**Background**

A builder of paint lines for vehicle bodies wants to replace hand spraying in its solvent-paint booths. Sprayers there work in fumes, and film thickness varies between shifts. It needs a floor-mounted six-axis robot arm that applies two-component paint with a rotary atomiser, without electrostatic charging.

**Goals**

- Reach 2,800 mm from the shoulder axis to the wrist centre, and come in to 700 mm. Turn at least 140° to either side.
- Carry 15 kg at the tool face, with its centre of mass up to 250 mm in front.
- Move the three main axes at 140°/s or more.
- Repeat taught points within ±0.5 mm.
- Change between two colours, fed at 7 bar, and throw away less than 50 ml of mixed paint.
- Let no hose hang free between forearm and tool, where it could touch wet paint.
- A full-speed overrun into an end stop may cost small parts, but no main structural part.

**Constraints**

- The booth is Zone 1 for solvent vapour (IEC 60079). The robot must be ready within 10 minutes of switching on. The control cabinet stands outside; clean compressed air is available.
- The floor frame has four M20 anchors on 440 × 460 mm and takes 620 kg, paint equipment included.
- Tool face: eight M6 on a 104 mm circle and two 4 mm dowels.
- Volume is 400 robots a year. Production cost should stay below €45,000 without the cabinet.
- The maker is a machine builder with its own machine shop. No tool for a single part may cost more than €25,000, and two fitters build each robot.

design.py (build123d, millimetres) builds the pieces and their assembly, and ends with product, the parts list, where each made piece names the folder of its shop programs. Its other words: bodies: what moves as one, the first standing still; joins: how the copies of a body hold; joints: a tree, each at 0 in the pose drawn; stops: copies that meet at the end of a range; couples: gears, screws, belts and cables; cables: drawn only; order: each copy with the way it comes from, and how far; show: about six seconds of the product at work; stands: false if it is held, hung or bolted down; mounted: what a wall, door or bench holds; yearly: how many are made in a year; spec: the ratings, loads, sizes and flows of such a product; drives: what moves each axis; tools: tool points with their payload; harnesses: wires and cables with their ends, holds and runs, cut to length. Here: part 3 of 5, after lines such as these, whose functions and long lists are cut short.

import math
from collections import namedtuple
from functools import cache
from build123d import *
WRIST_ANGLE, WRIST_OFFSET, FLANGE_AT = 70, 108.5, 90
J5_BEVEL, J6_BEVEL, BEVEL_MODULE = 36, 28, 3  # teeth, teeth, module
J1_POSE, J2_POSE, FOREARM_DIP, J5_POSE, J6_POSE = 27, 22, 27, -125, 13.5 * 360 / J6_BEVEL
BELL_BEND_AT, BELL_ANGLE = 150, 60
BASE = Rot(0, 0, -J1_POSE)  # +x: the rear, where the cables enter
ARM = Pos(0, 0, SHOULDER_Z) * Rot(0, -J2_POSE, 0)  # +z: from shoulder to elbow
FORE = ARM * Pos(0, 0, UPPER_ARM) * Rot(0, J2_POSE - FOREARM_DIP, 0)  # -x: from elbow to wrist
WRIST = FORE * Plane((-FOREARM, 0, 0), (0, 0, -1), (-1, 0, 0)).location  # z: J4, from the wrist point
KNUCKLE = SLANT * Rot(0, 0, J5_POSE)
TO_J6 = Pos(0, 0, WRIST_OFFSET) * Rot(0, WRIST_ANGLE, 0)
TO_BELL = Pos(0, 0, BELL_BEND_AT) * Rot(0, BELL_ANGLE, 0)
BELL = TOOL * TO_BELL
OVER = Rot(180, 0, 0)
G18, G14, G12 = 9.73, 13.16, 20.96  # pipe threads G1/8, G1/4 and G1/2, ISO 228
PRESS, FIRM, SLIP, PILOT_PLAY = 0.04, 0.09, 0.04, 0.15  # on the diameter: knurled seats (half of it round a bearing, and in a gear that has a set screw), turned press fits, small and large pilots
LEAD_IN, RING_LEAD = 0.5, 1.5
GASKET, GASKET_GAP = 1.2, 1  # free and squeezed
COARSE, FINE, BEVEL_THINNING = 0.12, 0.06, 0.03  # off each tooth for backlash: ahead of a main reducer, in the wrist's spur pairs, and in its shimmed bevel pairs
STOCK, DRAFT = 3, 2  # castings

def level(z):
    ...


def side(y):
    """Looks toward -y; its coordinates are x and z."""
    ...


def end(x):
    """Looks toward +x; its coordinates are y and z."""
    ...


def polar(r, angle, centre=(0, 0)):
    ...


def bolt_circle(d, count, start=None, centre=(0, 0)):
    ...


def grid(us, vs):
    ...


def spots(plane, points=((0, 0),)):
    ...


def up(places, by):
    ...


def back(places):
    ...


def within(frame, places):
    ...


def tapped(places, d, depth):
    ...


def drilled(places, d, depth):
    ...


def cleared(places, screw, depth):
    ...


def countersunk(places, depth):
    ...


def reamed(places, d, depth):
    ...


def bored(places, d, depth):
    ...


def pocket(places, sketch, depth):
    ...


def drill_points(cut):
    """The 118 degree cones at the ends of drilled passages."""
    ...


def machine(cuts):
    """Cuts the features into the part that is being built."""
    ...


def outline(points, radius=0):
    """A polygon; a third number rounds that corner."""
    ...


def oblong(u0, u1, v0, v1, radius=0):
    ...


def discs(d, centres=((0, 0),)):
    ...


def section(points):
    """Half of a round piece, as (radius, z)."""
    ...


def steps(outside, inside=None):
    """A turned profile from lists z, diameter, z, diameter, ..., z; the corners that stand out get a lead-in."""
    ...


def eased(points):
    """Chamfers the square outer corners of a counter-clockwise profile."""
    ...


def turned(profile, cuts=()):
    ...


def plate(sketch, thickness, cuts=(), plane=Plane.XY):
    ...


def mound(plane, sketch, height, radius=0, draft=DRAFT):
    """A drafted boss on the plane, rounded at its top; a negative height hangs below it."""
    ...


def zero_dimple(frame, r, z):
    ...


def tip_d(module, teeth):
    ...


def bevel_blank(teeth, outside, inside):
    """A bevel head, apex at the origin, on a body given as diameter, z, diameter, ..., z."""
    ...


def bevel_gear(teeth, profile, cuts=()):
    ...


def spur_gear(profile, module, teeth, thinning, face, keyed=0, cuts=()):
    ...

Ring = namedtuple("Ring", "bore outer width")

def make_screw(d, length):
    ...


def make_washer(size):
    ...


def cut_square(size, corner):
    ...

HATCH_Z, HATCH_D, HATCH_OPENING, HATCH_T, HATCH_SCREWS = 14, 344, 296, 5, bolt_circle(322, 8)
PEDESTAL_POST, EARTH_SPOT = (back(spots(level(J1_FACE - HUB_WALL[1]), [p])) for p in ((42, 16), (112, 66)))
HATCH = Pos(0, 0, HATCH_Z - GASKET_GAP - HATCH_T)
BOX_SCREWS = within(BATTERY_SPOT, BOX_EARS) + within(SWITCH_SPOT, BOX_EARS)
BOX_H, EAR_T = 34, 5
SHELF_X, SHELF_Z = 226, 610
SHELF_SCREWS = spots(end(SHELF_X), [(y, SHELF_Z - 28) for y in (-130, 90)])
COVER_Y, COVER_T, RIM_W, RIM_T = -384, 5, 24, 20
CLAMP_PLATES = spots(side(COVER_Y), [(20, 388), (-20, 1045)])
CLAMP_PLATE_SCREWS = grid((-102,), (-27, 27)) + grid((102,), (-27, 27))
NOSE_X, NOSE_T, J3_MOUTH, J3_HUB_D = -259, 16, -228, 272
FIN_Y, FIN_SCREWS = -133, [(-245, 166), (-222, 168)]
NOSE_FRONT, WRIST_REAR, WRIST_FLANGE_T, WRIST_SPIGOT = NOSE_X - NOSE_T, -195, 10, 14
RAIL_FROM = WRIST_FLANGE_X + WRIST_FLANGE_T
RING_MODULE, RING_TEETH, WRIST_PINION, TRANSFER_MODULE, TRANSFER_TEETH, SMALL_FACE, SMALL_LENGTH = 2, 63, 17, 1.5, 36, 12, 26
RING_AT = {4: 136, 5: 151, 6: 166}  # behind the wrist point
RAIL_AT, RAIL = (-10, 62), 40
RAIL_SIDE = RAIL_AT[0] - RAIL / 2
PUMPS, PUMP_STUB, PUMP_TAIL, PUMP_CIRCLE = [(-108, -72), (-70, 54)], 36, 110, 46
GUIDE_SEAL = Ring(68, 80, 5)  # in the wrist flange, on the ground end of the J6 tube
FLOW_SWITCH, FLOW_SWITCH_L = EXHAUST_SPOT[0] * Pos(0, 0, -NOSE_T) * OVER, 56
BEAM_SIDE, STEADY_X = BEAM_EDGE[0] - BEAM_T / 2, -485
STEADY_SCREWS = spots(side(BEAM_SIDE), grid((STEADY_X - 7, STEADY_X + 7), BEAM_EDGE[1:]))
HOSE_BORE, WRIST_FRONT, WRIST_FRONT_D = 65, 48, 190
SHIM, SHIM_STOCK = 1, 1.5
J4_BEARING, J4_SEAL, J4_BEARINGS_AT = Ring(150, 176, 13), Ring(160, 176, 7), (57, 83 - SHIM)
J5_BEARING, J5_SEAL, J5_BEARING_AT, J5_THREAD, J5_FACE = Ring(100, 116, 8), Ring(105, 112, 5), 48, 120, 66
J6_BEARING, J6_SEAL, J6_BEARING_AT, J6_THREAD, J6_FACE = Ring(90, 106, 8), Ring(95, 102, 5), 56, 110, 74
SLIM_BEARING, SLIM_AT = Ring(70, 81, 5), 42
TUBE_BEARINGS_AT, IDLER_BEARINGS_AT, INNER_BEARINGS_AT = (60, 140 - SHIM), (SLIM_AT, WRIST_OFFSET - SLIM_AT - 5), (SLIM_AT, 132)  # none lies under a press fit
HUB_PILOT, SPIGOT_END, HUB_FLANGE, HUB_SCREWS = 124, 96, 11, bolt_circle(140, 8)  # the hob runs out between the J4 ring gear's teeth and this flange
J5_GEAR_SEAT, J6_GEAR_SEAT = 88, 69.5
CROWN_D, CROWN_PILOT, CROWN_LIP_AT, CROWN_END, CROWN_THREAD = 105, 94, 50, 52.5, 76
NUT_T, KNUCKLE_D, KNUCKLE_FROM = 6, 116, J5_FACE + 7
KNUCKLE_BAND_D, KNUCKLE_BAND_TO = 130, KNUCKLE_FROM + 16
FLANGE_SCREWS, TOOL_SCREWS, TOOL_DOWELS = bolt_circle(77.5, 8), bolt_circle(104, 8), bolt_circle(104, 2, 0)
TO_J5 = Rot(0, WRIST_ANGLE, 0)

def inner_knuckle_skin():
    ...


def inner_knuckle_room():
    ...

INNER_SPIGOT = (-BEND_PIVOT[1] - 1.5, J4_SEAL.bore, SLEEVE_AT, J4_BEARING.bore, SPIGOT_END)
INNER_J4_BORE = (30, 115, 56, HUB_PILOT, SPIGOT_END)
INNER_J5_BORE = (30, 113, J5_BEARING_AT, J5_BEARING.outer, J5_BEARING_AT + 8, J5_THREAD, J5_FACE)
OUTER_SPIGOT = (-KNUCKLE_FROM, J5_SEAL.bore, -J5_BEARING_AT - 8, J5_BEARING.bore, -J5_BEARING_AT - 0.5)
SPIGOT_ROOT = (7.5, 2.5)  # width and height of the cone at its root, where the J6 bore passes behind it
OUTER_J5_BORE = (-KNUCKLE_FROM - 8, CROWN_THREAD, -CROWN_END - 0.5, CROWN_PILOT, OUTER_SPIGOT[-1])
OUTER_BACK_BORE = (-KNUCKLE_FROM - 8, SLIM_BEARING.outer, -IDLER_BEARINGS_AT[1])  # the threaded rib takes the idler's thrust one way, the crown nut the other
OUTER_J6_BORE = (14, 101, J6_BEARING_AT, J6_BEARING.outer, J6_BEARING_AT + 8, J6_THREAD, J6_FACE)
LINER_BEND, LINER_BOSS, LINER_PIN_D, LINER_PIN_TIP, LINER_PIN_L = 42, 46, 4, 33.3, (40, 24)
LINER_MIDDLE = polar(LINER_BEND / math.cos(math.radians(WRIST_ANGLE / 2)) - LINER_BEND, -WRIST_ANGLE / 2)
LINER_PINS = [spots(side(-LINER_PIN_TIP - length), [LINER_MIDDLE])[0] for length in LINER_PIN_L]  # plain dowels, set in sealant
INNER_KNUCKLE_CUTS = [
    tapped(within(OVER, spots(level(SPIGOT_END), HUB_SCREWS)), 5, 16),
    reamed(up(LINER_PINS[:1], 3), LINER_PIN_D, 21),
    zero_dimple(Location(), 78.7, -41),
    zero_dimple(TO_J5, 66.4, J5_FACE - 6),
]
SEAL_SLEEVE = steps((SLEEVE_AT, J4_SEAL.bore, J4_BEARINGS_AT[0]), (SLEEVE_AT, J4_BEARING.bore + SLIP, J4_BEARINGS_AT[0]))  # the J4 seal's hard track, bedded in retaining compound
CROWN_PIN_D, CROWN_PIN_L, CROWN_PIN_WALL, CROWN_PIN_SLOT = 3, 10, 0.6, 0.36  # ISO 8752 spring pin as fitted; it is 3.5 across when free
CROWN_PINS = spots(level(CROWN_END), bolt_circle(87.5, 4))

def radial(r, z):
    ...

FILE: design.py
OUTER_KNUCKLE_CUTS = [
    drilled([Rot(0, 0, angle) * end(KNUCKLE_BAND_D / 2).location * Pos(0, KNUCKLE_BAND_TO - 4) for angle in range(60, 301, 15)], 5, 3),  # a pin spanner holds it against the nuts
    reamed(within(Pos(0, 0, WRIST_OFFSET), up(LINER_PINS[1:], 1)), LINER_PIN_D, 8),
    zero_dimple(Location(), KNUCKLE_BAND_D / 2, KNUCKLE_FROM + 4),
    zero_dimple(TO_J6, KNUCKLE_D / 2, J6_BEARING_AT + 4),
]
KNUCKLE_PIN_CUTS = [reamed(back(up(CROWN_PINS, 0.5)), CROWN_PIN_D, CROWN_PIN_L / 2)]
J5_CROWN_CUTS = [reamed(CROWN_PINS, CROWN_PIN_D, CROWN_PIN_L / 2)]
CROWN_NUT_AT, CROWN_NUT_THREAD = SLIM_AT + SLIM_BEARING.width, (CROWN_END + 0.5, IDLER_BEARINGS_AT[1] - 1)
CROWN_NUT = steps((CROWN_NUT_AT, SLIM_BEARING.outer - 0.4, CROWN_LIP_AT, CROWN_THREAD - 1.6, CROWN_NUT_THREAD[0], CROWN_THREAD, CROWN_NUT_THREAD[1]),
                  (CROWN_NUT_AT, 75, CROWN_NUT_AT + 0.6, SLIM_BEARING.bore + 1, CROWN_NUT_THREAD[1]))
CROWN_NUT_CUTS = [bored(back(spots(level(CROWN_NUT_AT), bolt_circle(SLIM_BEARING.outer - 3, 6))), 5, 1.5)]  # for a castellated socket


def make_seal_sleeve():
    return turned(SEAL_SLEEVE)


def make_crown_nut():
    return turned(CROWN_NUT, CROWN_NUT_CUTS)


def make_crown_pin(length):
    with BuildPart() as pin:
        with Locations((0, 0, length / 2)):
            Cylinder(CROWN_PIN_D / 2, length)
            chamfer(pin.edges().filter_by(GeomType.CIRCLE), CROWN_PIN_WALL, CROWN_PIN_WALL / 2)
            Cylinder(CROWN_PIN_D / 2 - CROWN_PIN_WALL, length, mode=Mode.SUBTRACT)
        with Locations((CROWN_PIN_D / 2, 0, length / 2)):
            Box(CROWN_PIN_D, CROWN_PIN_SLOT, length, mode=Mode.SUBTRACT)
    return pin.part


def stepped(sizes, sense, root=None):
    """The contour of a spigot (1) or a bore (-1), with a lead-in at its end. root: width and height of a cone at its start."""
    points = [(d / 2, z) for z0, d, z1 in zip(sizes[::2], sizes[1::2], sizes[2::2]) for z in (z0, z1)]
    if root:
        (r, z), (width, height) = points[0], root
        points[:1] = [(r + sense * width, z), (r, z + height)]
    return points[:-1] + [p for r, z in points[-1:] for p in ((r, z - LEAD_IN), (r - sense * LEAD_IN, z))]


def spigot_cut(sizes, root=None):
    return turned([(100, sizes[0]), *stepped(sizes, 1, root), (100, sizes[-1])])


def bore_cut(sizes, face_d):
    return turned([(0, sizes[0]), *stepped(sizes, -1), (face_d / 2, sizes[-1]), (face_d / 2, sizes[-1] + 5), (0, sizes[-1] + 5)])


def make_inner_knuckle():
    with BuildPart() as knuckle:
        add(inner_knuckle_skin())
        add(inner_knuckle_room(), mode=Mode.SUBTRACT)
        for cut in (spigot_cut(INNER_SPIGOT), bore_cut(INNER_J4_BORE, 180)):
            add(OVER * cut, mode=Mode.SUBTRACT)
        add(TO_J5 * bore_cut(INNER_J5_BORE, 134), mode=Mode.SUBTRACT)
        machine(INNER_KNUCKLE_CUTS)
    return knuckle.part


@cache
def outer_knuckle_skin():
    with BuildPart() as skin:
        with Locations((0, 0, WRIST_OFFSET)):
            Sphere(KNUCKLE_D / 2 + 0.4)
        extrude(level(WRIST_OFFSET) * discs(KNUCKLE_D - 0.6), -OUTER_SPIGOT[-1] - STOCK - WRIST_OFFSET)
        extrude(TO_J6 * discs(KNUCKLE_D), J6_FACE + STOCK)
        revolve(section([(0, KNUCKLE_FROM - STOCK - 3), (KNUCKLE_BAND_D / 2, KNUCKLE_FROM - STOCK), (KNUCKLE_BAND_D / 2, KNUCKLE_BAND_TO), (0, KNUCKLE_BAND_TO + 3)]), Axis.Z)
    return skin.part


@cache
def outer_knuckle_room():
    with BuildPart() as room:
        with Locations((0, 0, WRIST_OFFSET)):
            Sphere(53)
        extrude(level(WRIST_OFFSET) * discs(CROWN_THREAD - 2 * STOCK), -WRIST_OFFSET)
        extrude(TO_J6 * discs(OUTER_J6_BORE[1] - 2 * STOCK), J6_FACE + 40)
    return room.part


def make_outer_knuckle():
    floor, d, shoulder = OUTER_BACK_BORE
    back_bore = plate(discs(d), shoulder - floor, plane=level(floor))
    with BuildPart() as knuckle:
        add(outer_knuckle_skin())
        add(outer_knuckle_room(), mode=Mode.SUBTRACT)
        for cut in (OVER * spigot_cut(OUTER_SPIGOT, SPIGOT_ROOT), OVER * bore_cut(OUTER_J5_BORE, 130), OVER * back_bore, TO_J6 * bore_cut(OUTER_J6_BORE, 120)):
            add(cut, mode=Mode.SUBTRACT)
        machine(OUTER_KNUCKLE_CUTS + KNUCKLE_PIN_CUTS)
    return knuckle.part


RING_TIP = tip_d(RING_MODULE, RING_TEETH)
RING_PROFILES = {
    4: steps((TUBE_BEARINGS_AT[0], HUB_PILOT - SLIP, SPIGOT_END, 158, SPIGOT_END + HUB_FLANGE, 118, RING_AT[4], RING_TIP, RING_AT[4] + SMALL_FACE),
             (TUBE_BEARINGS_AT[0], J6_BEARING.outer, TUBE_BEARINGS_AT[0] + 8, 101, TUBE_BEARINGS_AT[1], J6_BEARING.outer, RING_AT[4] + SMALL_FACE)),
    5: steps((RING_AT[5] - 3, 95, RING_AT[5], RING_TIP, RING_AT[5] + SMALL_FACE), (RING_AT[5] - 3, J5_GEAR_SEAT, RING_AT[5] + SMALL_FACE)),
    6: steps((RING_AT[6] - 3, 74, RING_AT[6], RING_TIP, RING_AT[6] + SMALL_FACE), (RING_AT[6] - 3, J6_GEAR_SEAT, RING_AT[6] + SMALL_FACE)),
}
HUB_SUNK = 5.5  # the heads pass under the pinion bridge
J4_RING_CUTS = [bored(spots(level(SPIGOT_END + HUB_FLANGE), HUB_SCREWS), 9.5, HUB_SUNK), cleared(spots(level(SPIGOT_END + HUB_FLANGE), HUB_SCREWS), 5, HUB_FLANGE)]


def ring_gear(j, cuts=()):
    return spur_gear(RING_PROFILES[j], RING_MODULE, RING_TEETH, FINE, (RING_AT[j], RING_AT[j] + SMALL_FACE), cuts=cuts)


def make_j4_ring_gear():
    return ring_gear(4, J4_RING_CUTS)


def make_j5_ring_gear():
    return ring_gear(5)


def make_j6_ring_gear():
    return ring_gear(6)


# The tubes and the idler end in a hardened straight knurl, which cuts into the soft bore of the gear that is pressed on.
J5_TUBE = bevel_blank(J5_BEVEL, (CROWN_D, 46, 95, TUBE_BEARINGS_AT[0] - SHIM, J6_BEARING.bore, RING_AT[5] - 3, J5_GEAR_SEAT + PRESS, RING_AT[5] + SMALL_FACE),
                      (SLIM_BEARING.outer, SLIM_AT + 5, 77.5, INNER_BEARINGS_AT[1], SLIM_BEARING.outer, INNER_BEARINGS_AT[1] + 7, SLIM_BEARING.outer + 0.6, RING_AT[5] + SMALL_FACE))
J5_CROWN = bevel_blank(J5_BEVEL, (CROWN_D, J5_BEARING_AT, CROWN_PILOT - SLIP / 2, CROWN_END), (SLIM_BEARING.outer, CROWN_LIP_AT, CROWN_THREAD + 0.4, CROWN_END))
J6_HEAD, IDLER_SEAT_AT = (78, SLIM_AT - 2, 74, SLIM_AT - SHIM), 33
IDLER_END, J6_TUBE_END = WRIST_OFFSET - IDLER_SEAT_AT, -WRIST_REAR - WRIST_SPIGOT + GUIDE_SEAL.width - 0.5
J6_TUBE = bevel_blank(J6_BEVEL, (*J6_HEAD, SLIM_BEARING.bore, RING_AT[6] - 3, J6_GEAR_SEAT + FIRM, RING_AT[6] + SMALL_FACE, GUIDE_SEAL.bore, J6_TUBE_END), (HOSE_BORE, J6_TUBE_END))
J6_SPACER_AT = INNER_BEARINGS_AT[1] + SLIM_BEARING.width + SHIM
J6_SPACER = steps((J6_SPACER_AT, J6_HEAD[2], RING_AT[6] - 3), (J6_SPACER_AT, SLIM_BEARING.bore + 0.1, RING_AT[6] - 3))
# The idler's crown lies in the knuckle on a horn, and a straight ram presses the idler into it, at any angle. A collet puller in the groove draws it out again.
PULLER_GROOVE = (52, HOSE_BORE + 1.6, 56)
IDLER = bevel_blank(J6_BEVEL, (*J6_HEAD[:-1], SLIM_AT, SLIM_BEARING.bore, WRIST_OFFSET - SLIM_AT + SHIM / 2, J6_GEAR_SEAT + PRESS, IDLER_END), (HOSE_BORE, *PULLER_GROOVE, HOSE_BORE, IDLER_END))
IDLER_CROWN = bevel_blank(J6_BEVEL, J6_HEAD, (HOSE_BORE, IDLER_SEAT_AT, J6_GEAR_SEAT, J6_HEAD[-1]))
OUTPUT_TO = J6_BEARING_AT + 14
OUTPUT_BEVEL = bevel_blank(J6_BEVEL, (78, J6_BEARING_AT - 4, J6_SEAL.bore, J6_BEARING_AT - SHIM, J6_BEARING.bore, OUTPUT_TO), (HOSE_BORE, OUTPUT_TO))
OUTPUT_BEVEL_CUTS = [tapped(spots(level(OUTPUT_TO), FLANGE_SCREWS), 4, 8)]
IDLER_TURN, IDLER_CROWN_AT = Rot(0, 0, 180 / J6_BEVEL), Rot(0, 0, J5_POSE) * Pos(0, 0, WRIST_OFFSET) * OVER
LINER_D, LINER_BORE, LINER_LEG, LINER_GROOVE, LINER_ROOT = 64, 56, 43, 40, 61
LINER_O_RING = (LINER_ROOT - 1, 2.5)  # stretched on, so that it grips the liner and slides in the greased gear
LINER_ENDS, LINERS = [OVER, TO_J5], [WRIST, KNUCKLE * Pos(0, 0, WRIST_OFFSET)]


def make_j5_tube():
    return bevel_gear(J5_BEVEL, J5_TUBE)


def make_j5_crown():
    return bevel_gear(J5_BEVEL, J5_CROWN, J5_CROWN_CUTS)


def make_j6_tube():
    return bevel_gear(J6_BEVEL, J6_TUBE)


def make_idler():
    return bevel_gear(J6_BEVEL, IDLER)


def make_idler_crown():
    return bevel_gear(J6_BEVEL, IDLER_CROWN)


def make_output_bevel():
    return bevel_gear(J6_BEVEL, OUTPUT_BEVEL, OUTPUT_BEVEL_CUTS)


def shim(bearing, outer):
    return make_washer(Ring(bearing.bore + 0.4, outer, SHIM))

def make_j4_shim():
    return shim(J4_BEARING, 158)


def make_bevel_shim():
    return shim(J6_BEARING, J6_SEAL.bore)


def make_slim_shim():
    return shim(SLIM_BEARING, J6_HEAD[2])


def make_j6_spacer():
    return turned(J6_SPACER)


LINER_CUTS = [drilled(spots(side(-LINER_BOSS), [LINER_MIDDLE]), LINER_PIN_D - 0.1, LINER_BOSS - LINER_BORE / 2 + 2)]  # under size: the nylon grips the dowel and seals on it


def make_wrist_liner():
    """Its legs seal in the bores of a pair of bevel gears. A dowel through the knuckle's wall holds its boss against the tubes' drag, and is driven on through to free it."""
    straight = LINER_BEND * math.tan(math.radians(WRIST_ANGLE / 2))
    leg = [(LINER_D / 2, straight), (LINER_D / 2, LINER_GROOVE - 1.6), (LINER_ROOT / 2, LINER_GROOVE - 1.6), (LINER_ROOT / 2, LINER_GROOVE + 1.6),
           (LINER_D / 2, LINER_GROOVE + 1.6), (LINER_D / 2, LINER_LEG, 0.5), (LINER_BORE / 2, LINER_LEG, 2.5), (LINER_BORE / 2, straight)]
    bend, boss, boss_angle = Axis((LINER_BEND, 0, -straight), (0, 1, 0)), level(-straight) * oblong(-5, 5, -LINER_BOSS, -LINER_BORE / 2 - 2), 14
    with BuildPart() as liner:
        revolve(level(-straight) * Rot(0, 0, 180) * (discs(LINER_D) - discs(LINER_BORE)), bend, WRIST_ANGLE)
        add([place * turned(leg) for place in LINER_ENDS])
        revolve(boss.rotate(bend, (WRIST_ANGLE - boss_angle) / 2), bend, boss_angle)
        machine(LINER_CUTS)
    return liner.part


def ring_nut(thread, bearing, seal, rim):
    """Profile and hook-spanner notches; the nose clamps the bearing's outer ring, and the rim stays clear of the knuckle's face at z = 0. Pitch 1."""
    profile = steps((-10, bearing.outer - 0.6, -7.5, thread, -2, thread - 2, 0.3, rim, NUT_T - 1), (-10, seal.outer, NUT_T - 1))
    return profile, [bored(spots(level(NUT_T - 1), bolt_circle(rim + 2, 24)), 8, 3)]


J5_NUT, J6_NUT = ring_nut(J5_THREAD, J5_BEARING, J5_SEAL, 134), ring_nut(J6_THREAD, J6_BEARING, J6_SEAL, KNUCKLE_D)
TOOL_FLANGE = steps((J6_BEARING_AT + 8, J6_SEAL.bore, FLANGE_AT - 10, KNUCKLE_D, FLANGE_AT), (J6_BEARING_AT + 8, J6_BEARING.bore + SLIP, OUTPUT_TO + 0.2, HOSE_BORE, FLANGE_AT))
TOOL_FLANGE_CUTS = [  # eight M6 on 104 and two 4 H7: the painting-robot tool face
    tapped(spots(level(FLANGE_AT), TOOL_SCREWS), 6, 10),
    reamed(spots(level(FLANGE_AT), TOOL_DOWELS), 4, 10),
    cleared(spots(level(FLANGE_AT), FLANGE_SCREWS), 4, FLANGE_AT - OUTPUT_TO),
    bored(spots(level(FLANGE_AT), FLANGE_SCREWS), 8, 6),
]
TOOL_FLANGE_MARK = [zero_dimple(Location(), KNUCKLE_D / 2, FLANGE_AT - 5)]


def make_j5_ring_nut():
    return turned(*J5_NUT)


def make_j6_ring_nut():
    return turned(*J6_NUT)


def make_tool_flange():
    return turned(TOOL_FLANGE, TOOL_FLANGE_CUTS + TOOL_FLANGE_MARK)


# ---------------------------------------------------------------- rotary bell
# It sprays without high voltage, and all its metal is earthed. A fibre reads a mark on the turbine's wheel; the cabinet holds the speed with turbine air and brake air.
BARREL_D, BARREL_L, BARREL_BORE, BARREL_FLOOR, HEAD_D, HEAD_AT, SHROUD_AT, BELL_TIP = 152, 77, 126, 12, 140, 103, 150, 222
ELBOW_BALL, ELBOW_WALL, ELBOW_LAP = 136, 3, 18  # two moulded shells on the spigots of barrel and head


def spigot(d):
    return d / 2 - ELBOW_WALL - 0.1


BARREL = eased([
    (KNUCKLE_D / 2 + 4, 0), (BARREL_D / 2, 26), (BARREL_D / 2, BARREL_L), (spigot(BARREL_D), BARREL_L), (spigot(BARREL_D), BARREL_L + ELBOW_LAP), (BARREL_BORE / 2, BARREL_L + ELBOW_LAP),
    (BARREL_BORE / 2, 28), (58.5, BARREL_FLOOR), (HOSE_BORE / 2, BARREL_FLOOR), (HOSE_BORE / 2, 0)])
BARREL_CUTS = [
    cleared(back(spots(level(0), TOOL_SCREWS[::2])), 6, BARREL_FLOOR),
    reamed(back(spots(level(0), TOOL_DOWELS[:1])), 4.1, BARREL_FLOOR),
    tapped(radial(spigot(BARREL_D), BARREL_L + ELBOW_LAP / 2), 4, 10.5),
]
HEAD_BORE, TURBINE_D, SHROUD_THREAD, TURBINE_AT = 114, 60, 100, SHROUD_AT - 14
SHROUD_PITCH, SHROUD_THREAD_AT, HEAD_END, SHROUD_SEAT, SHROUD_O_RING = 1.5, SHROUD_AT + 7.5, SHROUD_AT + 16, 104, (100, 2.5)
BELL_HEAD = eased([
    (spigot(HEAD_D), HEAD_AT - ELBOW_LAP), (spigot(HEAD_D), HEAD_AT), (HEAD_D / 2, HEAD_AT), (HEAD_D / 2, SHROUD_AT - 14), (62, SHROUD_AT), (SHROUD_O_RING[0] / 2, SHROUD_AT),
    (SHROUD_O_RING[0] / 2, SHROUD_AT + 3.4), (SHROUD_SEAT / 2 - 0.1, SHROUD_AT + 3.4), (SHROUD_SEAT / 2 - 0.1, SHROUD_AT + 5.4), (SHROUD_THREAD / 2, SHROUD_AT + 5.4), (SHROUD_THREAD / 2, HEAD_END),
    (TURBINE_D / 2 + 0.05, HEAD_END), (TURBINE_D / 2 + 0.05, TURBINE_AT), (HEAD_BORE / 2, TURBINE_AT), (HEAD_BORE / 2, HEAD_AT - ELBOW_LAP)])
TURBINE_SCREWS = bolt_circle(76, 3)
TURBINE_REAR, TURBINE_FLANGE, TURBINE_FLANGE_AT, PORT_R = TURBINE_AT - 40, 110, TURBINE_AT - 14, 43
TURBINE_PORTS = back(spots(level(TURBINE_FLANGE_AT), [polar(PORT_R, angle) for angle in (140, 100, -90)]))  # bearing air, turbine air, brake air
PICKUP, SMA_D, SMA_H = back(spots(level(TURBINE_FLANGE_AT), [polar(PORT_R, -122)]))[0], 6.35, 8  # F-SMA socket
SHAPING_PORT = back(spots(level(TURBINE_AT), [(PORT_R, 0)]))  # into the shroud's plenum
BELL_HEAD_CUTS = [
    tapped(back(spots(level(TURBINE_AT), TURBINE_SCREWS)), 4, 13),
    tapped(radial(spigot(HEAD_D), HEAD_AT - ELBOW_LAP / 2), 4, 10.5),
    tapped(SHAPING_PORT, G18, 8),
    drilled(SHAPING_PORT, 6, HEAD_END - TURBINE_AT),
]
# The shroud screws home on the turbine's nose, which shuts the plenum and earths the shroud. The air leaves by a ring of jets behind the cup's rim
NOSE_D, NOSE_FROM, NOSE_TO, PLENUM_TO, SHROUD_TIP, SHROUD_MOUTH = 54, 176, 196, 188, BELL_TIP - 6, 51
JETS, JET_D, JET_L = bolt_circle(59, 30), 1, 4
SHROUD = eased([
    (61, SHROUD_AT + 0.3), (61, SHROUD_AT + 31, 82), (33, SHROUD_TIP), (SHROUD_MOUTH / 2, SHROUD_TIP), (SHROUD_MOUTH / 2, NOSE_TO),
    (NOSE_D / 2 + 0.05, NOSE_TO), (NOSE_D / 2 + 0.05, PLENUM_TO), (43, PLENUM_TO), (SHROUD_THREAD / 2 - 3, SHROUD_AT + 20), (SHROUD_THREAD / 2, SHROUD_AT + 20),
    (SHROUD_THREAD / 2, SHROUD_THREAD_AT), (SHROUD_SEAT / 2, SHROUD_THREAD_AT), (SHROUD_SEAT / 2, SHROUD_AT + 0.3)])
JET_CUTS = [drilled(spots(level(SHROUD_TIP), JETS), JET_D, JET_L)]
SHROUD_CUTS = [drilled(back(spots(level(PLENUM_TO), JETS)), 2.5, SHROUD_TIP - JET_L - PLENUM_TO), drilled(radial(61, SHROUD_AT + 5), 4, 3)]  # the second for a pin spanner
# The cup centres on a 1:5 taper in the hollow spindle, drawn in by M14 x 1. A still tube feeds the paint against the distributor,
# whose ring of holes lets it on to the cone. The two go out to be balanced together, to ISO 21940 G2.5
CUP_D, TAPER_AT, TAPER_L, TAPER_D, CUP_THREAD, CUP_AT, CUP_BORE = 50, 202, 12, 18, 14, 180, 8
TAPER = [(TAPER_D / 2 - TAPER_L / 10, TAPER_AT - TAPER_L), (TAPER_D / 2, TAPER_AT)]
CUP_THREAD_TO, DISTRIBUTOR_D, DISTRIBUTOR_AT, DISTRIBUTOR_T, CHAMBER_D = TAPER_AT - TAPER_L - 2, 18, 207, 3, 15.2
BELL_CUP = eased([
    (CUP_THREAD / 2, CUP_AT), (CUP_THREAD / 2, CUP_THREAD_TO), (6.2, CUP_THREAD_TO), (6.2, TAPER_AT - TAPER_L), TAPER[0], (TAPER_D / 2 + 0.1, TAPER_AT + 1), (CUP_D / 2, BELL_TIP - 3), (CUP_D / 2, BELL_TIP),
    (CUP_D / 2 - 0.5, BELL_TIP), (DISTRIBUTOR_D / 2, DISTRIBUTOR_AT + DISTRIBUTOR_T), (DISTRIBUTOR_D / 2, DISTRIBUTOR_AT), (CHAMBER_D / 2, DISTRIBUTOR_AT), (CHAMBER_D / 2, DISTRIBUTOR_AT - 2),
    (CUP_BORE / 2, DISTRIBUTOR_AT - 4), (CUP_BORE / 2, CUP_AT), (CUP_BORE / 2 + 1, CUP_AT)])
DISTRIBUTOR = [(0, 0), (DISTRIBUTOR_D / 2 - LEAD_IN, 0), ((DISTRIBUTOR_D + PRESS) / 2, LEAD_IN), ((DISTRIBUTOR_D + PRESS) / 2, DISTRIBUTOR_T), (0, DISTRIBUTOR_T)]
DISTRIBUTOR_CUTS = [drilled(spots(level(DISTRIBUTOR_T), bolt_circle(CHAMBER_D - 1.2, 16)), 1.2, DISTRIBUTOR_T)]
TRIGGER, TRIGGER_D, TRIGGER_FLATS, TRIGGER_H = Pos(0, 0, TURBINE_REAR) * OVER, 52, 46, 30
TRIGGER_PORTS = spots(level(TRIGGER_H), bolt_circle(34, 4))  # paint in, dump out, and the two pilots


def make_bell_barrel():
    return turned(BARREL, BARREL_CUTS)


ELBOW_SCREW_SPOTS = radial(BARREL_D / 2, BARREL_L + ELBOW_LAP / 2) + within(TO_BELL, radial(HEAD_D / 2, HEAD_AT - ELBOW_LAP / 2))
ELBOW_LEGS = [(Pos(0, 0, BELL_BEND_AT) * OVER, BELL_BEND_AT - BARREL_L, BARREL_D), (TO_BELL, HEAD_AT, HEAD_D)]


def elbow_leg(frame, length, d, wall):
    """Cone and sleeve, from the middle of the bend to one mouth."""
    rim = [(d / 2 - wall, length - 0.5)] if wall else []
    return frame * turned([(0, 0), (ELBOW_BALL / 2 - wall, 0), (d / 2 - wall, length - ELBOW_LAP), *rim, (d / 2, length), (0, length + d / 4)])


def elbow_form(wall=0):
    """The elbow as a solid, or its hollow. A ball rounds the outside of the bend; on its inside the two cones run into each other."""
    with BuildPart() as form:
        with BuildSketch(level(BELL_BEND_AT)):
            Circle(ELBOW_BALL / 2 - wall)
            split(bisect_by=Plane.YZ, keep=Keep.BOTTOM)
        revolve(axis=Axis((0, 0, BELL_BEND_AT), (0, 1, 0)), revolution_arc=BELL_ANGLE)
        add([elbow_leg(*leg, wall) for leg in ELBOW_LEGS])
    return form.part


def bell_elbow_cuts(hand):
    return [countersunk([p for p in ELBOW_SCREW_SPOTS if hand * p.position.Y > 0], ELBOW_WALL + 1)]


def bell_elbow(hand, cuts=()):
    with BuildPart() as elbow:
        add(elbow_form())
        add(elbow_form(ELBOW_WALL), mode=Mode.SUBTRACT)
        split(bisect_by=Plane.XZ)
        if hand > 0:
            mirror(about=Plane.XZ, mode=Mode.REPLACE)
        machine(cuts)
    return elbow.part


def make_left_bell_elbow():
    return bell_elbow(1, bell_elbow_cuts(1))


def make_right_bell_elbow():
    return bell_elbow(-1, bell_elbow_cuts(-1))


def make_bell_head():
    return turned(BELL_HEAD, BELL_HEAD_CUTS)


def make_shroud():
    with BuildPart() as shroud:
        revolve(section(SHROUD), Axis.Z)
        machine(SHROUD_CUTS)
        add(drill_points(SHROUD_CUTS[0]), mode=Mode.SUBTRACT)
        machine(JET_CUTS)
    return shroud.part


def make_bell_cup():
    return turned(BELL_CUP)


def make_distributor():
    return turned(DISTRIBUTOR, DISTRIBUTOR_CUTS)


SPINDLE_D, SPINDLE_FROM = 26, TURBINE_AT - 26


def make_turbine_case():
    feed_to, flange = DISTRIBUTOR_AT - 1.5, TURBINE_AT - TURBINE_FLANGE_AT
    with BuildPart() as case:
        revolve(section(steps((TURBINE_REAR, TURBINE_D, TURBINE_FLANGE_AT, TURBINE_FLANGE, TURBINE_AT, TURBINE_D, NOSE_FROM, NOSE_D, NOSE_TO), (TURBINE_REAR, 3, SPINDLE_FROM - 0.2, SPINDLE_D + 0.1, NOSE_TO))), Axis.Z)
        extrude(level(feed_to) * (discs(5) - discs(3)), SPINDLE_FROM - feed_to - 2)
        extrude(Plane(PICKUP) * discs(SMA_D), SMA_H)
        machine([cleared(spots(level(TURBINE_AT), TURBINE_SCREWS), 4, flange), drilled(back(SHAPING_PORT), 25, flange), tapped([TRIGGER, *TURBINE_PORTS], G18, 8)])
    return case.part


def make_turbine_spindle():
    socket = [*TAPER[::-1], (TAPER[0][0], TAPER[0][1] - 1), (CUP_THREAD / 2, TAPER[0][1] - 1), (CUP_THREAD / 2, CUP_AT - 2), (CUP_BORE / 2, CUP_AT - 2)]
    flats = pocket(spots(level(TAPER_AT), [(-14, 0), (14, 0)]), oblong(-3, 3, -10, 10), 5)
    return turned([(SPINDLE_D / 2, SPINDLE_FROM), (SPINDLE_D / 2, TAPER_AT), *socket, (CUP_BORE / 2, SPINDLE_FROM)], [flats])


def make_trigger_valve():
    """Two spring-shut needles: one lets the paint into the feed tube, the other back to the waste tank at a change of colour."""
    with BuildPart() as valve:
        extrude(discs(TRIGGER_D) & oblong(-TRIGGER_D, TRIGGER_D, -TRIGGER_FLATS / 2, TRIGGER_FLATS / 2), TRIGGER_H)
        extrude(discs(G18) - discs(3), -6)
        machine([tapped(TRIGGER_PORTS, G18, 8)])
    return valve.part


# ---------------------------------------------------------------- paint equipment on the forearm
# Paint and hardener each go from their valves through a regulator of their own to their metering pump, then together through the mixer to the bell.
# Each side has its own solvent valve, at the far end of its gallery.
BLOCK_T, VALVE_BORE, VALVE_NOSE, VALVE_PORTS = 48, 11, 76, (30, 64)  # pilot and supply, from the valve's face
BLOCK_FACE = side(RAIL_SIDE - BLOCK_T)
COLOURS_X, AIRS_X = (-736, -706, -676, -646), (-866, -822)  # two paints and solvent for the white pump, hardener for the black one
MANIFOLD_X, MANIFOLD_Z, MANIFOLD_SCREWS = (-800, -565), (-4, 104), grid((-780, -590), (RAIL_AT[1],))
MANIFOLD_SUNK = 10
AIR_BLOCK_X, AIR_BLOCK_Z, AIR_SCREWS = (-886, -802), (14, 106), grid((-876, -812), (RAIL_AT[1],))
MANIFOLD_PORTS, AIR_PORTS = (grid(xs, [face + depth for depth in VALVE_PORTS]) for xs, face in ((COLOURS_X, MANIFOLD_Z[0]), (AIRS_X, AIR_BLOCK_Z[0])))
REGULATOR_X, REGULATOR_Z, REGULATOR_SCREWS = (-952, -888), (16, 100), grid((-945, -895), (RAIL_AT[1],))
BLOCK_MID, GALLERY_Z = RAIL_SIDE - BLOCK_T / 2 + 4, 86
VALVE_SPOTS = back(spots(level(MANIFOLD_Z[0]), grid(COLOURS_X, (BLOCK_MID,))))
FLUSH_Z, HARDENER_OUTLET_X = 91, COLOURS_X[-1] - 4  # the hardener's solvent valve lies along the arm, and is fed from behind
FLUSH_SPOT = spots(end(MANIFOLD_X[1]), [(BLOCK_MID, FLUSH_Z)])
MANIFOLD_REAR_PORTS = back(spots(side(RAIL_SIDE), grid([*[MANIFOLD_X[1] - depth for depth in VALVE_PORTS], HARDENER_OUTLET_X], (FLUSH_Z,))))
PAINT_REGULATOR_AT, PAINT_REGULATOR_T, PAINT_WAYS_X = (-776, 52), 16, (-785, -770)  # it sits on the manifold's face, over the paint gallery's outlet
PAINT_REGULATOR_FACE = BLOCK_FACE.offset(PAINT_REGULATOR_T)
PAINT_REGULATOR_SCREWS = [(PAINT_REGULATOR_AT[0] + u, PAINT_REGULATOR_AT[1] + v) for u, v in grid((-17, 17), (-22, 22))]
GALLERY_OUTLET, PAINT_OUTLET = (spots(face, [(x, GALLERY_Z)]) for face, x in zip((BLOCK_FACE, PAINT_REGULATOR_FACE), PAINT_WAYS_X))
# The air block is a bulkhead with seven separate passages, and the coupler of the speed pickup's fibre.
# Their regulators and valves stand in the cabinet, which gives turbine air only while the bearing has its 6 bar
AIR_LINES, THIN_LINES = ("bearing air", "turbine air", "dump", "shaping air"), ("trigger pilot", "brake air", "dump pilot")
AIR_DEPTHS, THIN_Z = (35, 15, 35, 15), 96
THIN_PORTS, FIBRE_SPOT = grid((-878, -834, -810), (THIN_Z,)), spots(BLOCK_FACE, [(-854, THIN_Z)])
AIR_RISERS = spots(level(AIR_BLOCK_Z[1]), [(x, RAIL_SIDE - BLOCK_T + depth) for (x, z), depth in zip(AIR_PORTS, AIR_DEPTHS)])
THIN_INLETS, AIR_OUTLETS = spots(BLOCK_FACE, THIN_PORTS), AIR_RISERS + back(spots(side(RAIL_SIDE), THIN_PORTS))
MANIFOLD_CUTS = [  # each valve: pilot air below, supply above, into its pump's gallery
    tapped(spots(BLOCK_FACE, MANIFOLD_PORTS), G14, 9),
    drilled(spots(BLOCK_FACE, MANIFOLD_PORTS) + GALLERY_OUTLET, 5, 28),
    bored(spots(BLOCK_FACE, MANIFOLD_SCREWS), 13, MANIFOLD_SUNK),
    cleared(spots(BLOCK_FACE, MANIFOLD_SCREWS), 6, BLOCK_T),
    tapped(spots(BLOCK_FACE, PAINT_REGULATOR_SCREWS), 4, 11),
    tapped(MANIFOLD_REAR_PORTS, G18, 8),
    drilled(MANIFOLD_REAR_PORTS, 5, RAIL_SIDE - BLOCK_MID),
]
GALLERY_END = back(spots(end(MANIFOLD_X[0]), [(BLOCK_MID, GALLERY_Z)]))
MANIFOLD_GALLERIES = [
    tapped(VALVE_SPOTS + FLUSH_SPOT + GALLERY_END, G14, 10),
    drilled(VALVE_SPOTS, VALVE_BORE, GALLERY_Z - MANIFOLD_Z[0]),
    drilled(FLUSH_SPOT, VALVE_BORE, MANIFOLD_X[1] - HARDENER_OUTLET_X + 3),
    drilled(GALLERY_END, 11.6, 131),
]
TAB_T, TAB_HOLE = 1, [(-817, 22)]  # an earthing clip bites here in service, and a lead bonds the paint regulator
TAB_OUTLINE, TAB_SCREW = outline([(-862, -8), (-857, -27), (-810, -21), (-810, 29), (-824, 29), (-824, 2)], 3), spots(BLOCK_FACE, TAB_HOLE)
AIR_BLOCK_CUTS = [
    tapped(spots(BLOCK_FACE, AIR_PORTS), G14, 9),
    *[drilled(spots(BLOCK_FACE, [port]), 8, depth + 5) for port, depth in zip(AIR_PORTS, AIR_DEPTHS)],
    *[drilled([riser], 6.5, AIR_BLOCK_Z[1] - z) for riser, (x, z) in zip(AIR_RISERS, AIR_PORTS)],
    drilled(THIN_INLETS + FIBRE_SPOT, 6.5, BLOCK_T),
    tapped(THIN_INLETS + FIBRE_SPOT + AIR_OUTLETS, G18, 8),
    tapped(TAB_SCREW, 4, 11),
    cleared(spots(BLOCK_FACE, AIR_SCREWS), 6, BLOCK_T),
]


def make_colour_manifold():
    with BuildPart() as manifold:
        extrude(side(RAIL_SIDE) * oblong(*MANIFOLD_X, *MANIFOLD_Z, 3), BLOCK_T)
        machine(MANIFOLD_CUTS + MANIFOLD_GALLERIES)
        add([cone for cut in MANIFOLD_GALLERIES if cut.kind == "drill" for cone in drill_points(cut)], mode=Mode.SUBTRACT)
    return manifold.part


def make_air_block():
    return plate(oblong(*AIR_BLOCK_X, *AIR_BLOCK_Z, 3), BLOCK_T, AIR_BLOCK_CUTS, side(RAIL_SIDE))


def make_earth_tab():
    return plate(TAB_OUTLINE, TAB_T, [cleared(spots(level(TAB_T), TAB_HOLE), 4, TAB_T)])


REGULATOR_PORTS = back(spots(side(RAIL_SIDE), [(-920, 93)])) + back(spots(level(REGULATOR_Z[0]), [(-936, BLOCK_MID - 12)]))  # hardener in and out


def make_regulator():
    centre = [(sum(REGULATOR_X) / 2, RAIL_AT[1])]
    bonnet_screws = spots(BLOCK_FACE, grid((REGULATOR_X[0] + 9, REGULATOR_X[1] - 9), (REGULATOR_Z[0] + 9, REGULATOR_Z[1] - 9)))
    with BuildPart() as regulator:
        extrude(side(RAIL_SIDE) * oblong(*REGULATOR_X, *REGULATOR_Z, 5), BLOCK_T)
        add(mound(BLOCK_FACE, discs(38, centre), 9, 4))
        extrude(BLOCK_FACE * discs(18, centre), 20)
        machine([cleared(spots(BLOCK_FACE, REGULATOR_SCREWS), 6, BLOCK_T), tapped(REGULATOR_PORTS, G18, 8), bored(bonnet_screws, 8, 5)])
        add([place * make_screw(4, 5) for place in up(bonnet_screws, -5)])
    return regulator.part


def make_paint_regulator():
    # Its diaphragm, needle and the O-ring round its inlet are left out
    (x, z), ways = PAINT_REGULATOR_AT, BLOCK_FACE.offset(4)
    with BuildPart() as regulator:
        extrude(BLOCK_FACE * oblong(x - 23, x + 23, z - 32, z + 46, 5), PAINT_REGULATOR_T)
        add(mound(PAINT_REGULATOR_FACE, discs(30, [(x, z)]), 7, 3))
        extrude(PAINT_REGULATOR_FACE * discs(14, [(x, z)]), 14)
        extrude(ways * discs(26, [(x, z)]), 2.5, both=True, mode=Mode.SUBTRACT)
        extrude(level(z) * discs(4, grid(PAINT_WAYS_X, (ways.origin.Y,))), GALLERY_Z - z, mode=Mode.SUBTRACT)
        machine([drilled(back(GALLERY_OUTLET), 5, 7), tapped(PAINT_OUTLET, G18, 8), drilled(PAINT_OUTLET, 5, PAINT_REGULATOR_T - 1.5),
                 cleared(spots(PAINT_REGULATOR_FACE, PAINT_REGULATOR_SCREWS), 4, PAINT_REGULATOR_T)])
    return regulator.part


def screwed_in(thread, length, flats, body, height, bore):
    with BuildPart() as piece:
        revolve(section(steps((-length, thread, 0, body, height))), Axis.Z)
        with BuildSketch():
            RegularPolygon(flats / 2, 6, major_radius=False)
        extrude(amount=5.5)
        if bore:
            extrude(level(4) * (discs(bore + 0.2) - discs(bore - 2)), height, mode=Mode.SUBTRACT)
            extrude(discs(bore - 2.8), height, both=True, mode=Mode.SUBTRACT)
    return piece.part


FITTING_H, SMALL_FITTING_H, TUBE_D = 26, 20, 6


def make_hose_fitting():
    return screwed_in(G14, 7, 18, 17, FITTING_H, HOSE_D)


def make_tube_fitting():
    return screwed_in(G18, 6, 14, 12, SMALL_FITTING_H, TUBE_D)


ELBOW_RISE = 15


def make_tube_elbow():
    with BuildPart() as elbow:
        add(screwed_in(G18, 6, 14, 13, ELBOW_RISE + 7, 0))
        extrude(end(0) * discs(12, [(0, ELBOW_RISE)]), SMALL_FITTING_H)
        extrude(end(7) * Pos(0, ELBOW_RISE) * (discs(TUBE_D + 0.2) - discs(TUBE_D - 2)), SMALL_FITTING_H, mode=Mode.SUBTRACT)
        machine([drilled(back(spots(level(-6))), 4, ELBOW_RISE + 8), drilled(spots(end(SMALL_FITTING_H), [(0, ELBOW_RISE)]), TUBE_D - 2.8, SMALL_FITTING_H)])
    return elbow.part


def make_push_fitting():
    """A hexagon key turns it from inside, and the tube needs no tool."""
    with BuildPart() as fitting:
        revolve(section(steps((-6, G18, 0, 12, SMALL_FITTING_H), (-6, 3.8, 4, TUBE_D + 0.2, SMALL_FITTING_H))), Axis.Z)
        with BuildSketch():
            RegularPolygon(2, 6, major_radius=False)
        extrude(amount=4, mode=Mode.SUBTRACT)
    return fitting.part


COUPLER_H = 14


def make_fibre_coupler():  # an F-SMA socket at each end
    with BuildPart() as coupler:
        add(screwed_in(G18, 6, 12, SMA_D, COUPLER_H, 0))
        extrude(discs(SMA_D), -BLOCK_T - SMA_H)
    return coupler.part


def make_cartridge_valve():
    # In at the side, out at the nose; its spring-shut poppet, pilot piston and O-rings are left out
    # A waist at each port makes a ring gallery, so the valve works at whatever angle its thread tightens.
    (pilot, supply), land, waist = VALVE_PORTS, VALVE_BORE - SLIP, 8
    with BuildPart() as valve:
        add(screwed_in(G14, 8, 22, 20, 14, 0))
        revolve(section(steps((-VALVE_NOSE, land, -supply - 4, waist, -supply + 4, land, -pilot - 4, waist, -pilot + 4, land, 0))), Axis.Z)
        machine([drilled(spots(side(-VALVE_BORE / 2), [(0, -z)]), d, VALVE_BORE) for z, d in ((pilot, 2), (supply, 4))])
        machine([drilled(back(spots(level(-VALVE_NOSE))), 4.5, VALVE_NOSE - supply + 3)])
    return valve.part


def make_exhaust_valve():
    return screwed_in(G12, 8, 30, 28, 26, 0)


def make_flow_switch():
    with BuildPart() as switch:
        add(screwed_in(G12, 7.5, 32, 30, FLOW_SWITCH_L, 0))
        extrude(discs(15), FLOW_SWITCH_L - 14, both=True, mode=Mode.SUBTRACT)
        machine([drilled(spots(end(15), [(0, FLOW_SWITCH_L / 2)]), 13, 30)])
    return switch.part


def make_relief_valve():
    """In at the nose, from the pump's delivery; out round the nose, back to its suction."""
    with BuildPart() as valve:
        add(screwed_in(G14, 8, 36, 34, 20, 0))
        extrude(discs(RELIEF_NOSE - SLIP), -20)
        extrude(level(20) * discs(14), 14)
    return valve.part


def make_relief_knob():
    return turned(steps((20, 22, 40), (20, 14, 35, 0, 40)))


def rail_section():
    with BuildSketch() as shape:
        RectangleRounded(RAIL, RAIL, 3)
        with PolarLocations(RAIL / 2, 4):
            Rectangle(8, 10, mode=Mode.SUBTRACT)
        Circle(4.25, mode=Mode.SUBTRACT)
    return shape.sketch


RAIL_STOP, BOND_SPOT = spots(side(RAIL_SIDE + 4), [(RAIL_FROM + 34, RAIL_AT[1])]), back(spots(side(RAIL_SIDE + RAIL), [(-920, RAIL_AT[1] - 11)]))  # the bell's earth
RAIL_CUTS = [
    tapped(RAIL_STOP, 5, 13),
    tapped(BOND_SPOT, 4, 12),
    tapped(spots(side(RAIL_SIDE + 4), MANIFOLD_SCREWS + AIR_SCREWS + REGULATOR_SCREWS), 6, 14),
    tapped(spots(end(NOSE_FRONT), [RAIL_AT]) + back(spots(end(RAIL_FROM), [RAIL_AT])), 10, 22),
]


def make_rail():
    return plate(Pos(*RAIL_AT) * rail_section(), NOSE_FRONT - RAIL_FROM, RAIL_CUTS, end(RAIL_FROM))


PUMP_SPOTS = [Plane((NOSE_FRONT, y, z), (0, -1, 0), (-1, 0, 0)).location for y, z in PUMPS]  # z forward, x toward the upper arm
# Each pump's motor and driver are in its tail, inside the purged housing; only the coupling and its shaft seal stand outside
PUMP_O_RING, PUMP_GROOVE = (PUMP_STUB - 3, 2), -NOSE_T / 2
PUMP_DRIVE_L, PUMP_MOUNT_L, PUMP_HEAD_L, PUMP_BLOCK_L, PUMP_BLOCK = 55, 30, 50, 98, 64
PUMP_BLOCK_AT, PUMP_BLOCK_SCREWS = PUMP_DRIVE_L + PUMP_MOUNT_L + PUMP_HEAD_L, grid((-22, 22), (-22, 22))
PUMP_SCREW_SEAT, RELIEF_NOSE, RELIEF_AT = PUMP_BLOCK_L - 8, 6, 58
PUMP_BLOCKS = up(PUMP_SPOTS, PUMP_BLOCK_AT)
PUMP_INLET, RELIEF_SPOT, PUMP_OUTLET = end(PUMP_BLOCK / 2).location * Pos(3, 18), end(PUMP_BLOCK / 2).location * Pos(-4, RELIEF_AT), Pos(6, -4, PUMP_BLOCK_L)
STEADY_SPOT = spots(side(-PUMP_BLOCK / 2), [(-8, NOSE_FRONT - PUMP_BLOCK_AT - STEADY_X)])
STEADY_T, STEADY_W, STEADY_REACH, STEADY_RISE, STEADY_Z = 3, 30, 50, 44, PUMPS[0][1] - PUMP_BLOCK / 2
PUMP_BLOCK_CUTS = [
    tapped([PUMP_INLET], G18, 8),
    drilled([PUMP_INLET], 5, 14),
    tapped([RELIEF_SPOT], G14, 10),
    drilled([RELIEF_SPOT], RELIEF_NOSE, 26),
    bored(spots(level(PUMP_BLOCK_L), PUMP_BLOCK_SCREWS), 13, PUMP_BLOCK_L - PUMP_SCREW_SEAT),
]
PUMP_BLOCK_BORES = [  # suction, which runs on to the relief valve, and delivery; the pump's ports have their own O-rings
    drilled(back(spots(level(0), [(20, 2.5)])), 6, RELIEF_AT + 2),
    tapped([PUMP_OUTLET], G18, 8),
    drilled([PUMP_OUTLET], 8, PUMP_BLOCK_L),
    cleared(spots(level(PUMP_BLOCK_L), PUMP_BLOCK_SCREWS), 6, PUMP_BLOCK_L),
    tapped(STEADY_SPOT, 5, 18),
]


def make_pump_drive():
    stub = PUMP_STUB - SLIP
    profile = steps((-NOSE_T - PUMP_TAIL, stub, PUMP_GROOVE - 1.35, PUMP_O_RING[0], PUMP_GROOVE + 1.35, stub, 0, 56, PUMP_DRIVE_L))
    return turned(profile, [tapped(back(spots(level(0), bolt_circle(PUMP_CIRCLE, 3, 90))), 4, 11)])


def make_pump_steady():
    y, z, t = BEAM_SIDE, STEADY_Z, STEADY_T
    angle = outline([(y, z + STEADY_RISE), (y, z - t, 2 * t), (y - STEADY_REACH, z - t), (y - STEADY_REACH, z), (y - t, z, t), (y - t, z + STEADY_RISE)])
    return plate(angle, STEADY_W, [cleared(up(STEADY_SCREWS + within(PUMP_BLOCKS[0], STEADY_SPOT), t), 5, t)], end(STEADY_X - STEADY_W / 2))


CLIP_SEATS = [(-8, 9.5), (8, 9.5)]  # hardener, and mixed paint


def make_tube_clip():
    with BuildPart() as clip:
        extrude(oblong(-8, 8, -12, 12, 2), 12)
        extrude(end(0) * discs(TUBE_D, CLIP_SEATS), 8, both=True, mode=Mode.SUBTRACT)
        machine([bored(spots(level(12)), 8.8, 8), cleared(spots(level(4)), 5, 4)])
    return clip.part


def make_pump_mount():
    with BuildPart() as mount:
        extrude(level(PUMP_DRIVE_L) * cut_square(76, 6), PUMP_MOUNT_L)
        extrude(level(PUMP_DRIVE_L + 10) * (cut_square(80, 2) - cut_square(62, 10)), 10, mode=Mode.SUBTRACT)
    return mount.part


def make_pump_head():
    return plate(cut_square(60, 5), PUMP_HEAD_L, [tapped(spots(level(PUMP_BLOCK_AT), PUMP_BLOCK_SCREWS), 6, 14)], level(PUMP_BLOCK_AT - PUMP_HEAD_L))


PUMP_BLOCK_OUTLINE = oblong(-PUMP_BLOCK / 2, PUMP_BLOCK / 2, 0, PUMP_BLOCK_L, 4)


def make_pump_block():
    return plate(PUMP_BLOCK_OUTLINE, PUMP_BLOCK, PUMP_BLOCK_CUTS + PUMP_BLOCK_BORES, end(-PUMP_BLOCK / 2))


MIXER_PORTS = [Plane((0, 46, 24), (1, 0, 0), (0, 1, 0)).location, Pos(-10, 10, 46)]


def make_mixer():
    with BuildPart() as valve:
        extrude(oblong(-22, 22, -22, 22, 4), 46)
        extrude(discs(G18), -6)
        extrude(Plane(MIXER_PORTS[0]) * discs(36), -26)
        machine([tapped(MIXER_PORTS, G18, 8)])
    return valve.part


MIXER = PUMP_BLOCKS[0] * PUMP_OUTLET
# Each fitting is named after the tube that starts ("in") or ends ("out") at it.
ARM_FITTINGS = dict(zip(
    ["flush pilot supply out", "flush solvent supply out", "hardener in", "white pump feed in", "hardener out", "black pump feed in", "black pump delivery in", "black pump delivery out", "paint in",
     *[f"{name} supply out" for name in THIN_LINES], *[f"{name} in" for name in AIR_LINES + THIN_LINES]],
    within(FORE, [*MANIFOLD_REAR_PORTS, *PAINT_OUTLET, *REGULATOR_PORTS, PUMP_BLOCKS[1] * PUMP_OUTLET, *within(MIXER, MIXER_PORTS), *THIN_INLETS, *AIR_OUTLETS])))
TUBE_FITTINGS = ARM_FITTINGS | dict(zip(["paint out", "dump out"], within(BELL * TRIGGER, TRIGGER_PORTS)))
PUSH_FITTINGS = dict(zip([f"{name} out" for name in ("trigger pilot", "dump pilot", "bearing air", "turbine air", "brake air", "shaping air")],
                         within(BELL, within(TRIGGER, TRIGGER_PORTS[2:]) + TURBINE_PORTS + SHAPING_PORT)))
TUBE_ELBOWS = {f"{name} pump feed out": FORE * block * PUMP_INLET * Rot(0, 0, turn) for name, block, turn in zip(("white", "black"), PUMP_BLOCKS, (10, 165))}

# ---------------------------------------------------------------- hose clamps
HOSE_D, HOSE_GRIP, FIBRE_D = 10, 34, 2.2  # twelve hoses in staggered rows of three lie 35 x 36; the cap squeezes them
CLAMP_GAP = HOSE_GRIP + TUBE_D  # five thin tubes and the fibre lie in a column beside them
CLAMP_L, CLAMP_W, CLAMP_H, CAP_T, SHEET, PLATE_T = 80, 44, 44, 5, 5, 6
CLAMP_SCREWS, CAP_HOLES = [(-32.5, 0), (32.5, 0)], grid((-34, 34), (-16, 16))
RISER_H, RISER_TOP, RISER_FOOT, RISER_END, RISER_SCREWS = 26, 44, 59, 88, [(77, -12), (77, 12)]
CLAMP_ON_PLATE = [Pos(-25, 2, PLATE_T) * Rot(0, 0, 16), Pos(11, 7, PLATE_T) * Rot(0, 0, -15)]
OUTRIGGER_T = 8
FORE_PLATE_Y, FORE_PLATE_SCREWS = FIN_Y - OUTRIGGER_T, [(-402, 156), (-373, 156)]
FORE_RISER = side(FORE_PLATE_Y - PLATE_T).location * Pos(-402, 252) * Rot(0, 0, -90)
RISERS = [ARM * place * at for place, at in zip(CLAMP_PLATES, CLAMP_ON_PLATE)] + [FORE * FORE_RISER]
SHELF_FRONT, SHELF_REAR, SHELF_W, SHELF_DROP = -178, 130, 52, 44
TURRET_CLAMP = side(SHELF_FRONT).location * Pos(278, 540) * Rot(0, 0, 44)
CLAMPS = [TURRET_CLAMP] + up(RISERS, RISER_H + SHEET)
CLAMP_OUTLINE = oblong(-CLAMP_L / 2, CLAMP_L / 2, -CLAMP_W / 2, CLAMP_W / 2, 2)
CLAMP_CUTS = [
    pocket(spots(level(CLAMP_H)), oblong(-CLAMP_GAP / 2, CLAMP_GAP / 2, -40, 40, 10), HOSE_GRIP),
    tapped(spots(level(CLAMP_H), CLAMP_SCREWS), 6, 13),
    tapped(back(spots(level(0), CLAMP_SCREWS)), 6, 13),
]
CAP_CUTS = [cleared(spots(level(CAP_T), CLAMP_SCREWS), 6, CAP_T), cleared(spots(level(CAP_T), CAP_HOLES), 5, CAP_T)]
CLAMP_PLATE_OUTLINE, FORE_PLATE_OUTLINE = oblong(-112, 112, -38, 42, 3), oblong(-430, -348, 145, 235, 8)
SPARE_THREADS = spots(level(PLATE_T), [(-56, 12), (-56, -12)])  # for a riser that faces the other way

CLAMP_PLATE_CUTS = [cleared(spots(level(PLATE_T), CLAMP_PLATE_SCREWS), 6, PLATE_T), tapped([at * Pos(*p) for at in CLAMP_ON_PLATE for p in RISER_SCREWS] + SPARE_THREADS, 6, PLATE_T)]
FORE_RISER_HOLES = [side(FORE_PLATE_Y).location.inverse() * FORE_RISER * Pos(*p) for p in RISER_SCREWS]
FORE_PLATE_CUTS = [cleared(spots(level(PLATE_T), FORE_PLATE_SCREWS), 6, PLATE_T), tapped(FORE_RISER_HOLES, 6, PLATE_T)]
OUTRIGGER_OUTLINE = outline([(-176, 179, 2), (-272, 181, 70), (-320, 243, 10), (-424, 230, 8), (-424, 146, 6), (-266, 146, 20), (-176, 173, 2)])
OUTRIGGER_CUTS = [cleared(spots(level(OUTRIGGER_T), FIN_SCREWS) + up(FORE_RISER_HOLES, OUTRIGGER_T - PLATE_T), 6, OUTRIGGER_T), tapped(spots(level(OUTRIGGER_T), FORE_PLATE_SCREWS), 6, OUTRIGGER_T)]


def make_clamp_body():
    return plate(CLAMP_OUTLINE, CLAMP_H, CLAMP_CUTS)


def make_clamp_cap():
    return plate(CLAMP_OUTLINE, CAP_T, CAP_CUTS)


def make_clamp_plate():
    return plate(CLAMP_PLATE_OUTLINE, PLATE_T, CLAMP_PLATE_CUTS)


def make_forearm_clamp_plate():
    return plate(FORE_PLATE_OUTLINE, PLATE_T, FORE_PLATE_CUTS)


def make_outrigger():
    return plate(OUTRIGGER_OUTLINE, OUTRIGGER_T, OUTRIGGER_CUTS)


RISER_ANGLE = math.atan2(RISER_H, RISER_FOOT - RISER_TOP)


def make_clamp_riser():
    shift = SHEET * math.tan(RISER_ANGLE / 2)
    under = [(-CLAMP_L / 2, RISER_H), (RISER_TOP, RISER_H, SHEET), (RISER_FOOT, 0, 2 * SHEET), (RISER_END, 0)]
    over = [(RISER_END, SHEET), (RISER_FOOT + shift, SHEET, SHEET), (RISER_TOP + shift, RISER_H + SHEET, 2 * SHEET), (-CLAMP_L / 2, RISER_H + SHEET)]
    with BuildPart() as riser:
        extrude(Plane.XZ * outline(under + over), CLAMP_W / 2, both=True)
        machine([cleared(spots(level(SHEET), RISER_SCREWS) + spots(level(RISER_H + SHEET), CLAMP_SCREWS), 6, SHEET)])
    return riser.part


SHELF_TAB = [(SHELF_X + 12, SHELF_Z - 2 * SHEET), (SHELF_X + 12, 498, 6), (SHELF_X + 40, 498, 6), (SHELF_X + 92, 548, 6), (SHELF_X + 92, 580, 6), (SHELF_X + SHELF_W, 590, 6), (SHELF_X + SHELF_W, SHELF_Z - 2 * SHEET)]
SHELF_FLANGE_FROM = SHELF_FRONT + 26


def make_turret_shelf():
    def corner(u, v, length, drop):
        return outline([(u, v - drop), (u + SHEET, v - drop), (u + SHEET, v - SHEET, SHEET), (u + length, v - SHEET), (u + length, v), (u, v, 2 * SHEET)])
    with BuildPart() as shelf:
        extrude(side(SHELF_REAR) * corner(SHELF_X, SHELF_Z, SHELF_W, SHELF_DROP), SHELF_REAR - SHELF_FLANGE_FROM)
        extrude(end(SHELF_TAB[0][0]) * corner(SHELF_FRONT, SHELF_Z, 30, 10), SHELF_TAB[-1][0] - SHELF_TAB[0][0])
        extrude(side(SHELF_FRONT + SHEET) * outline(SHELF_TAB), SHEET)
        machine([cleared(up(SHELF_SCREWS, SHEET) + [TURRET_CLAMP * Pos(*p) for p in CLAMP_SCREWS], 6, SHEET)])
    return shelf.part


# ---------------------------------------------------------------- screws: group -> body, thread, length, seats of the heads
# Every thread is set in locking sealant; the carriers' faces, the motor plate, the nose plate and the beam's ends are bedded in flange sealant; neither is drawn
COVER_FACE = side(COVER_Y - GASKET_GAP - COVER_T)
SCREWS = {
    "floor plate": ("base", 6, 16, within(BASE * HATCH, back(spots(level(0), HATCH_SCREWS)))),
    "earth": ("base", 6, 10, within(BASE, EARTH_SPOT)),
    "boxes": ("base", 4, 10, within(BASE * HATCH, up(BOX_SCREWS, EAR_T))),
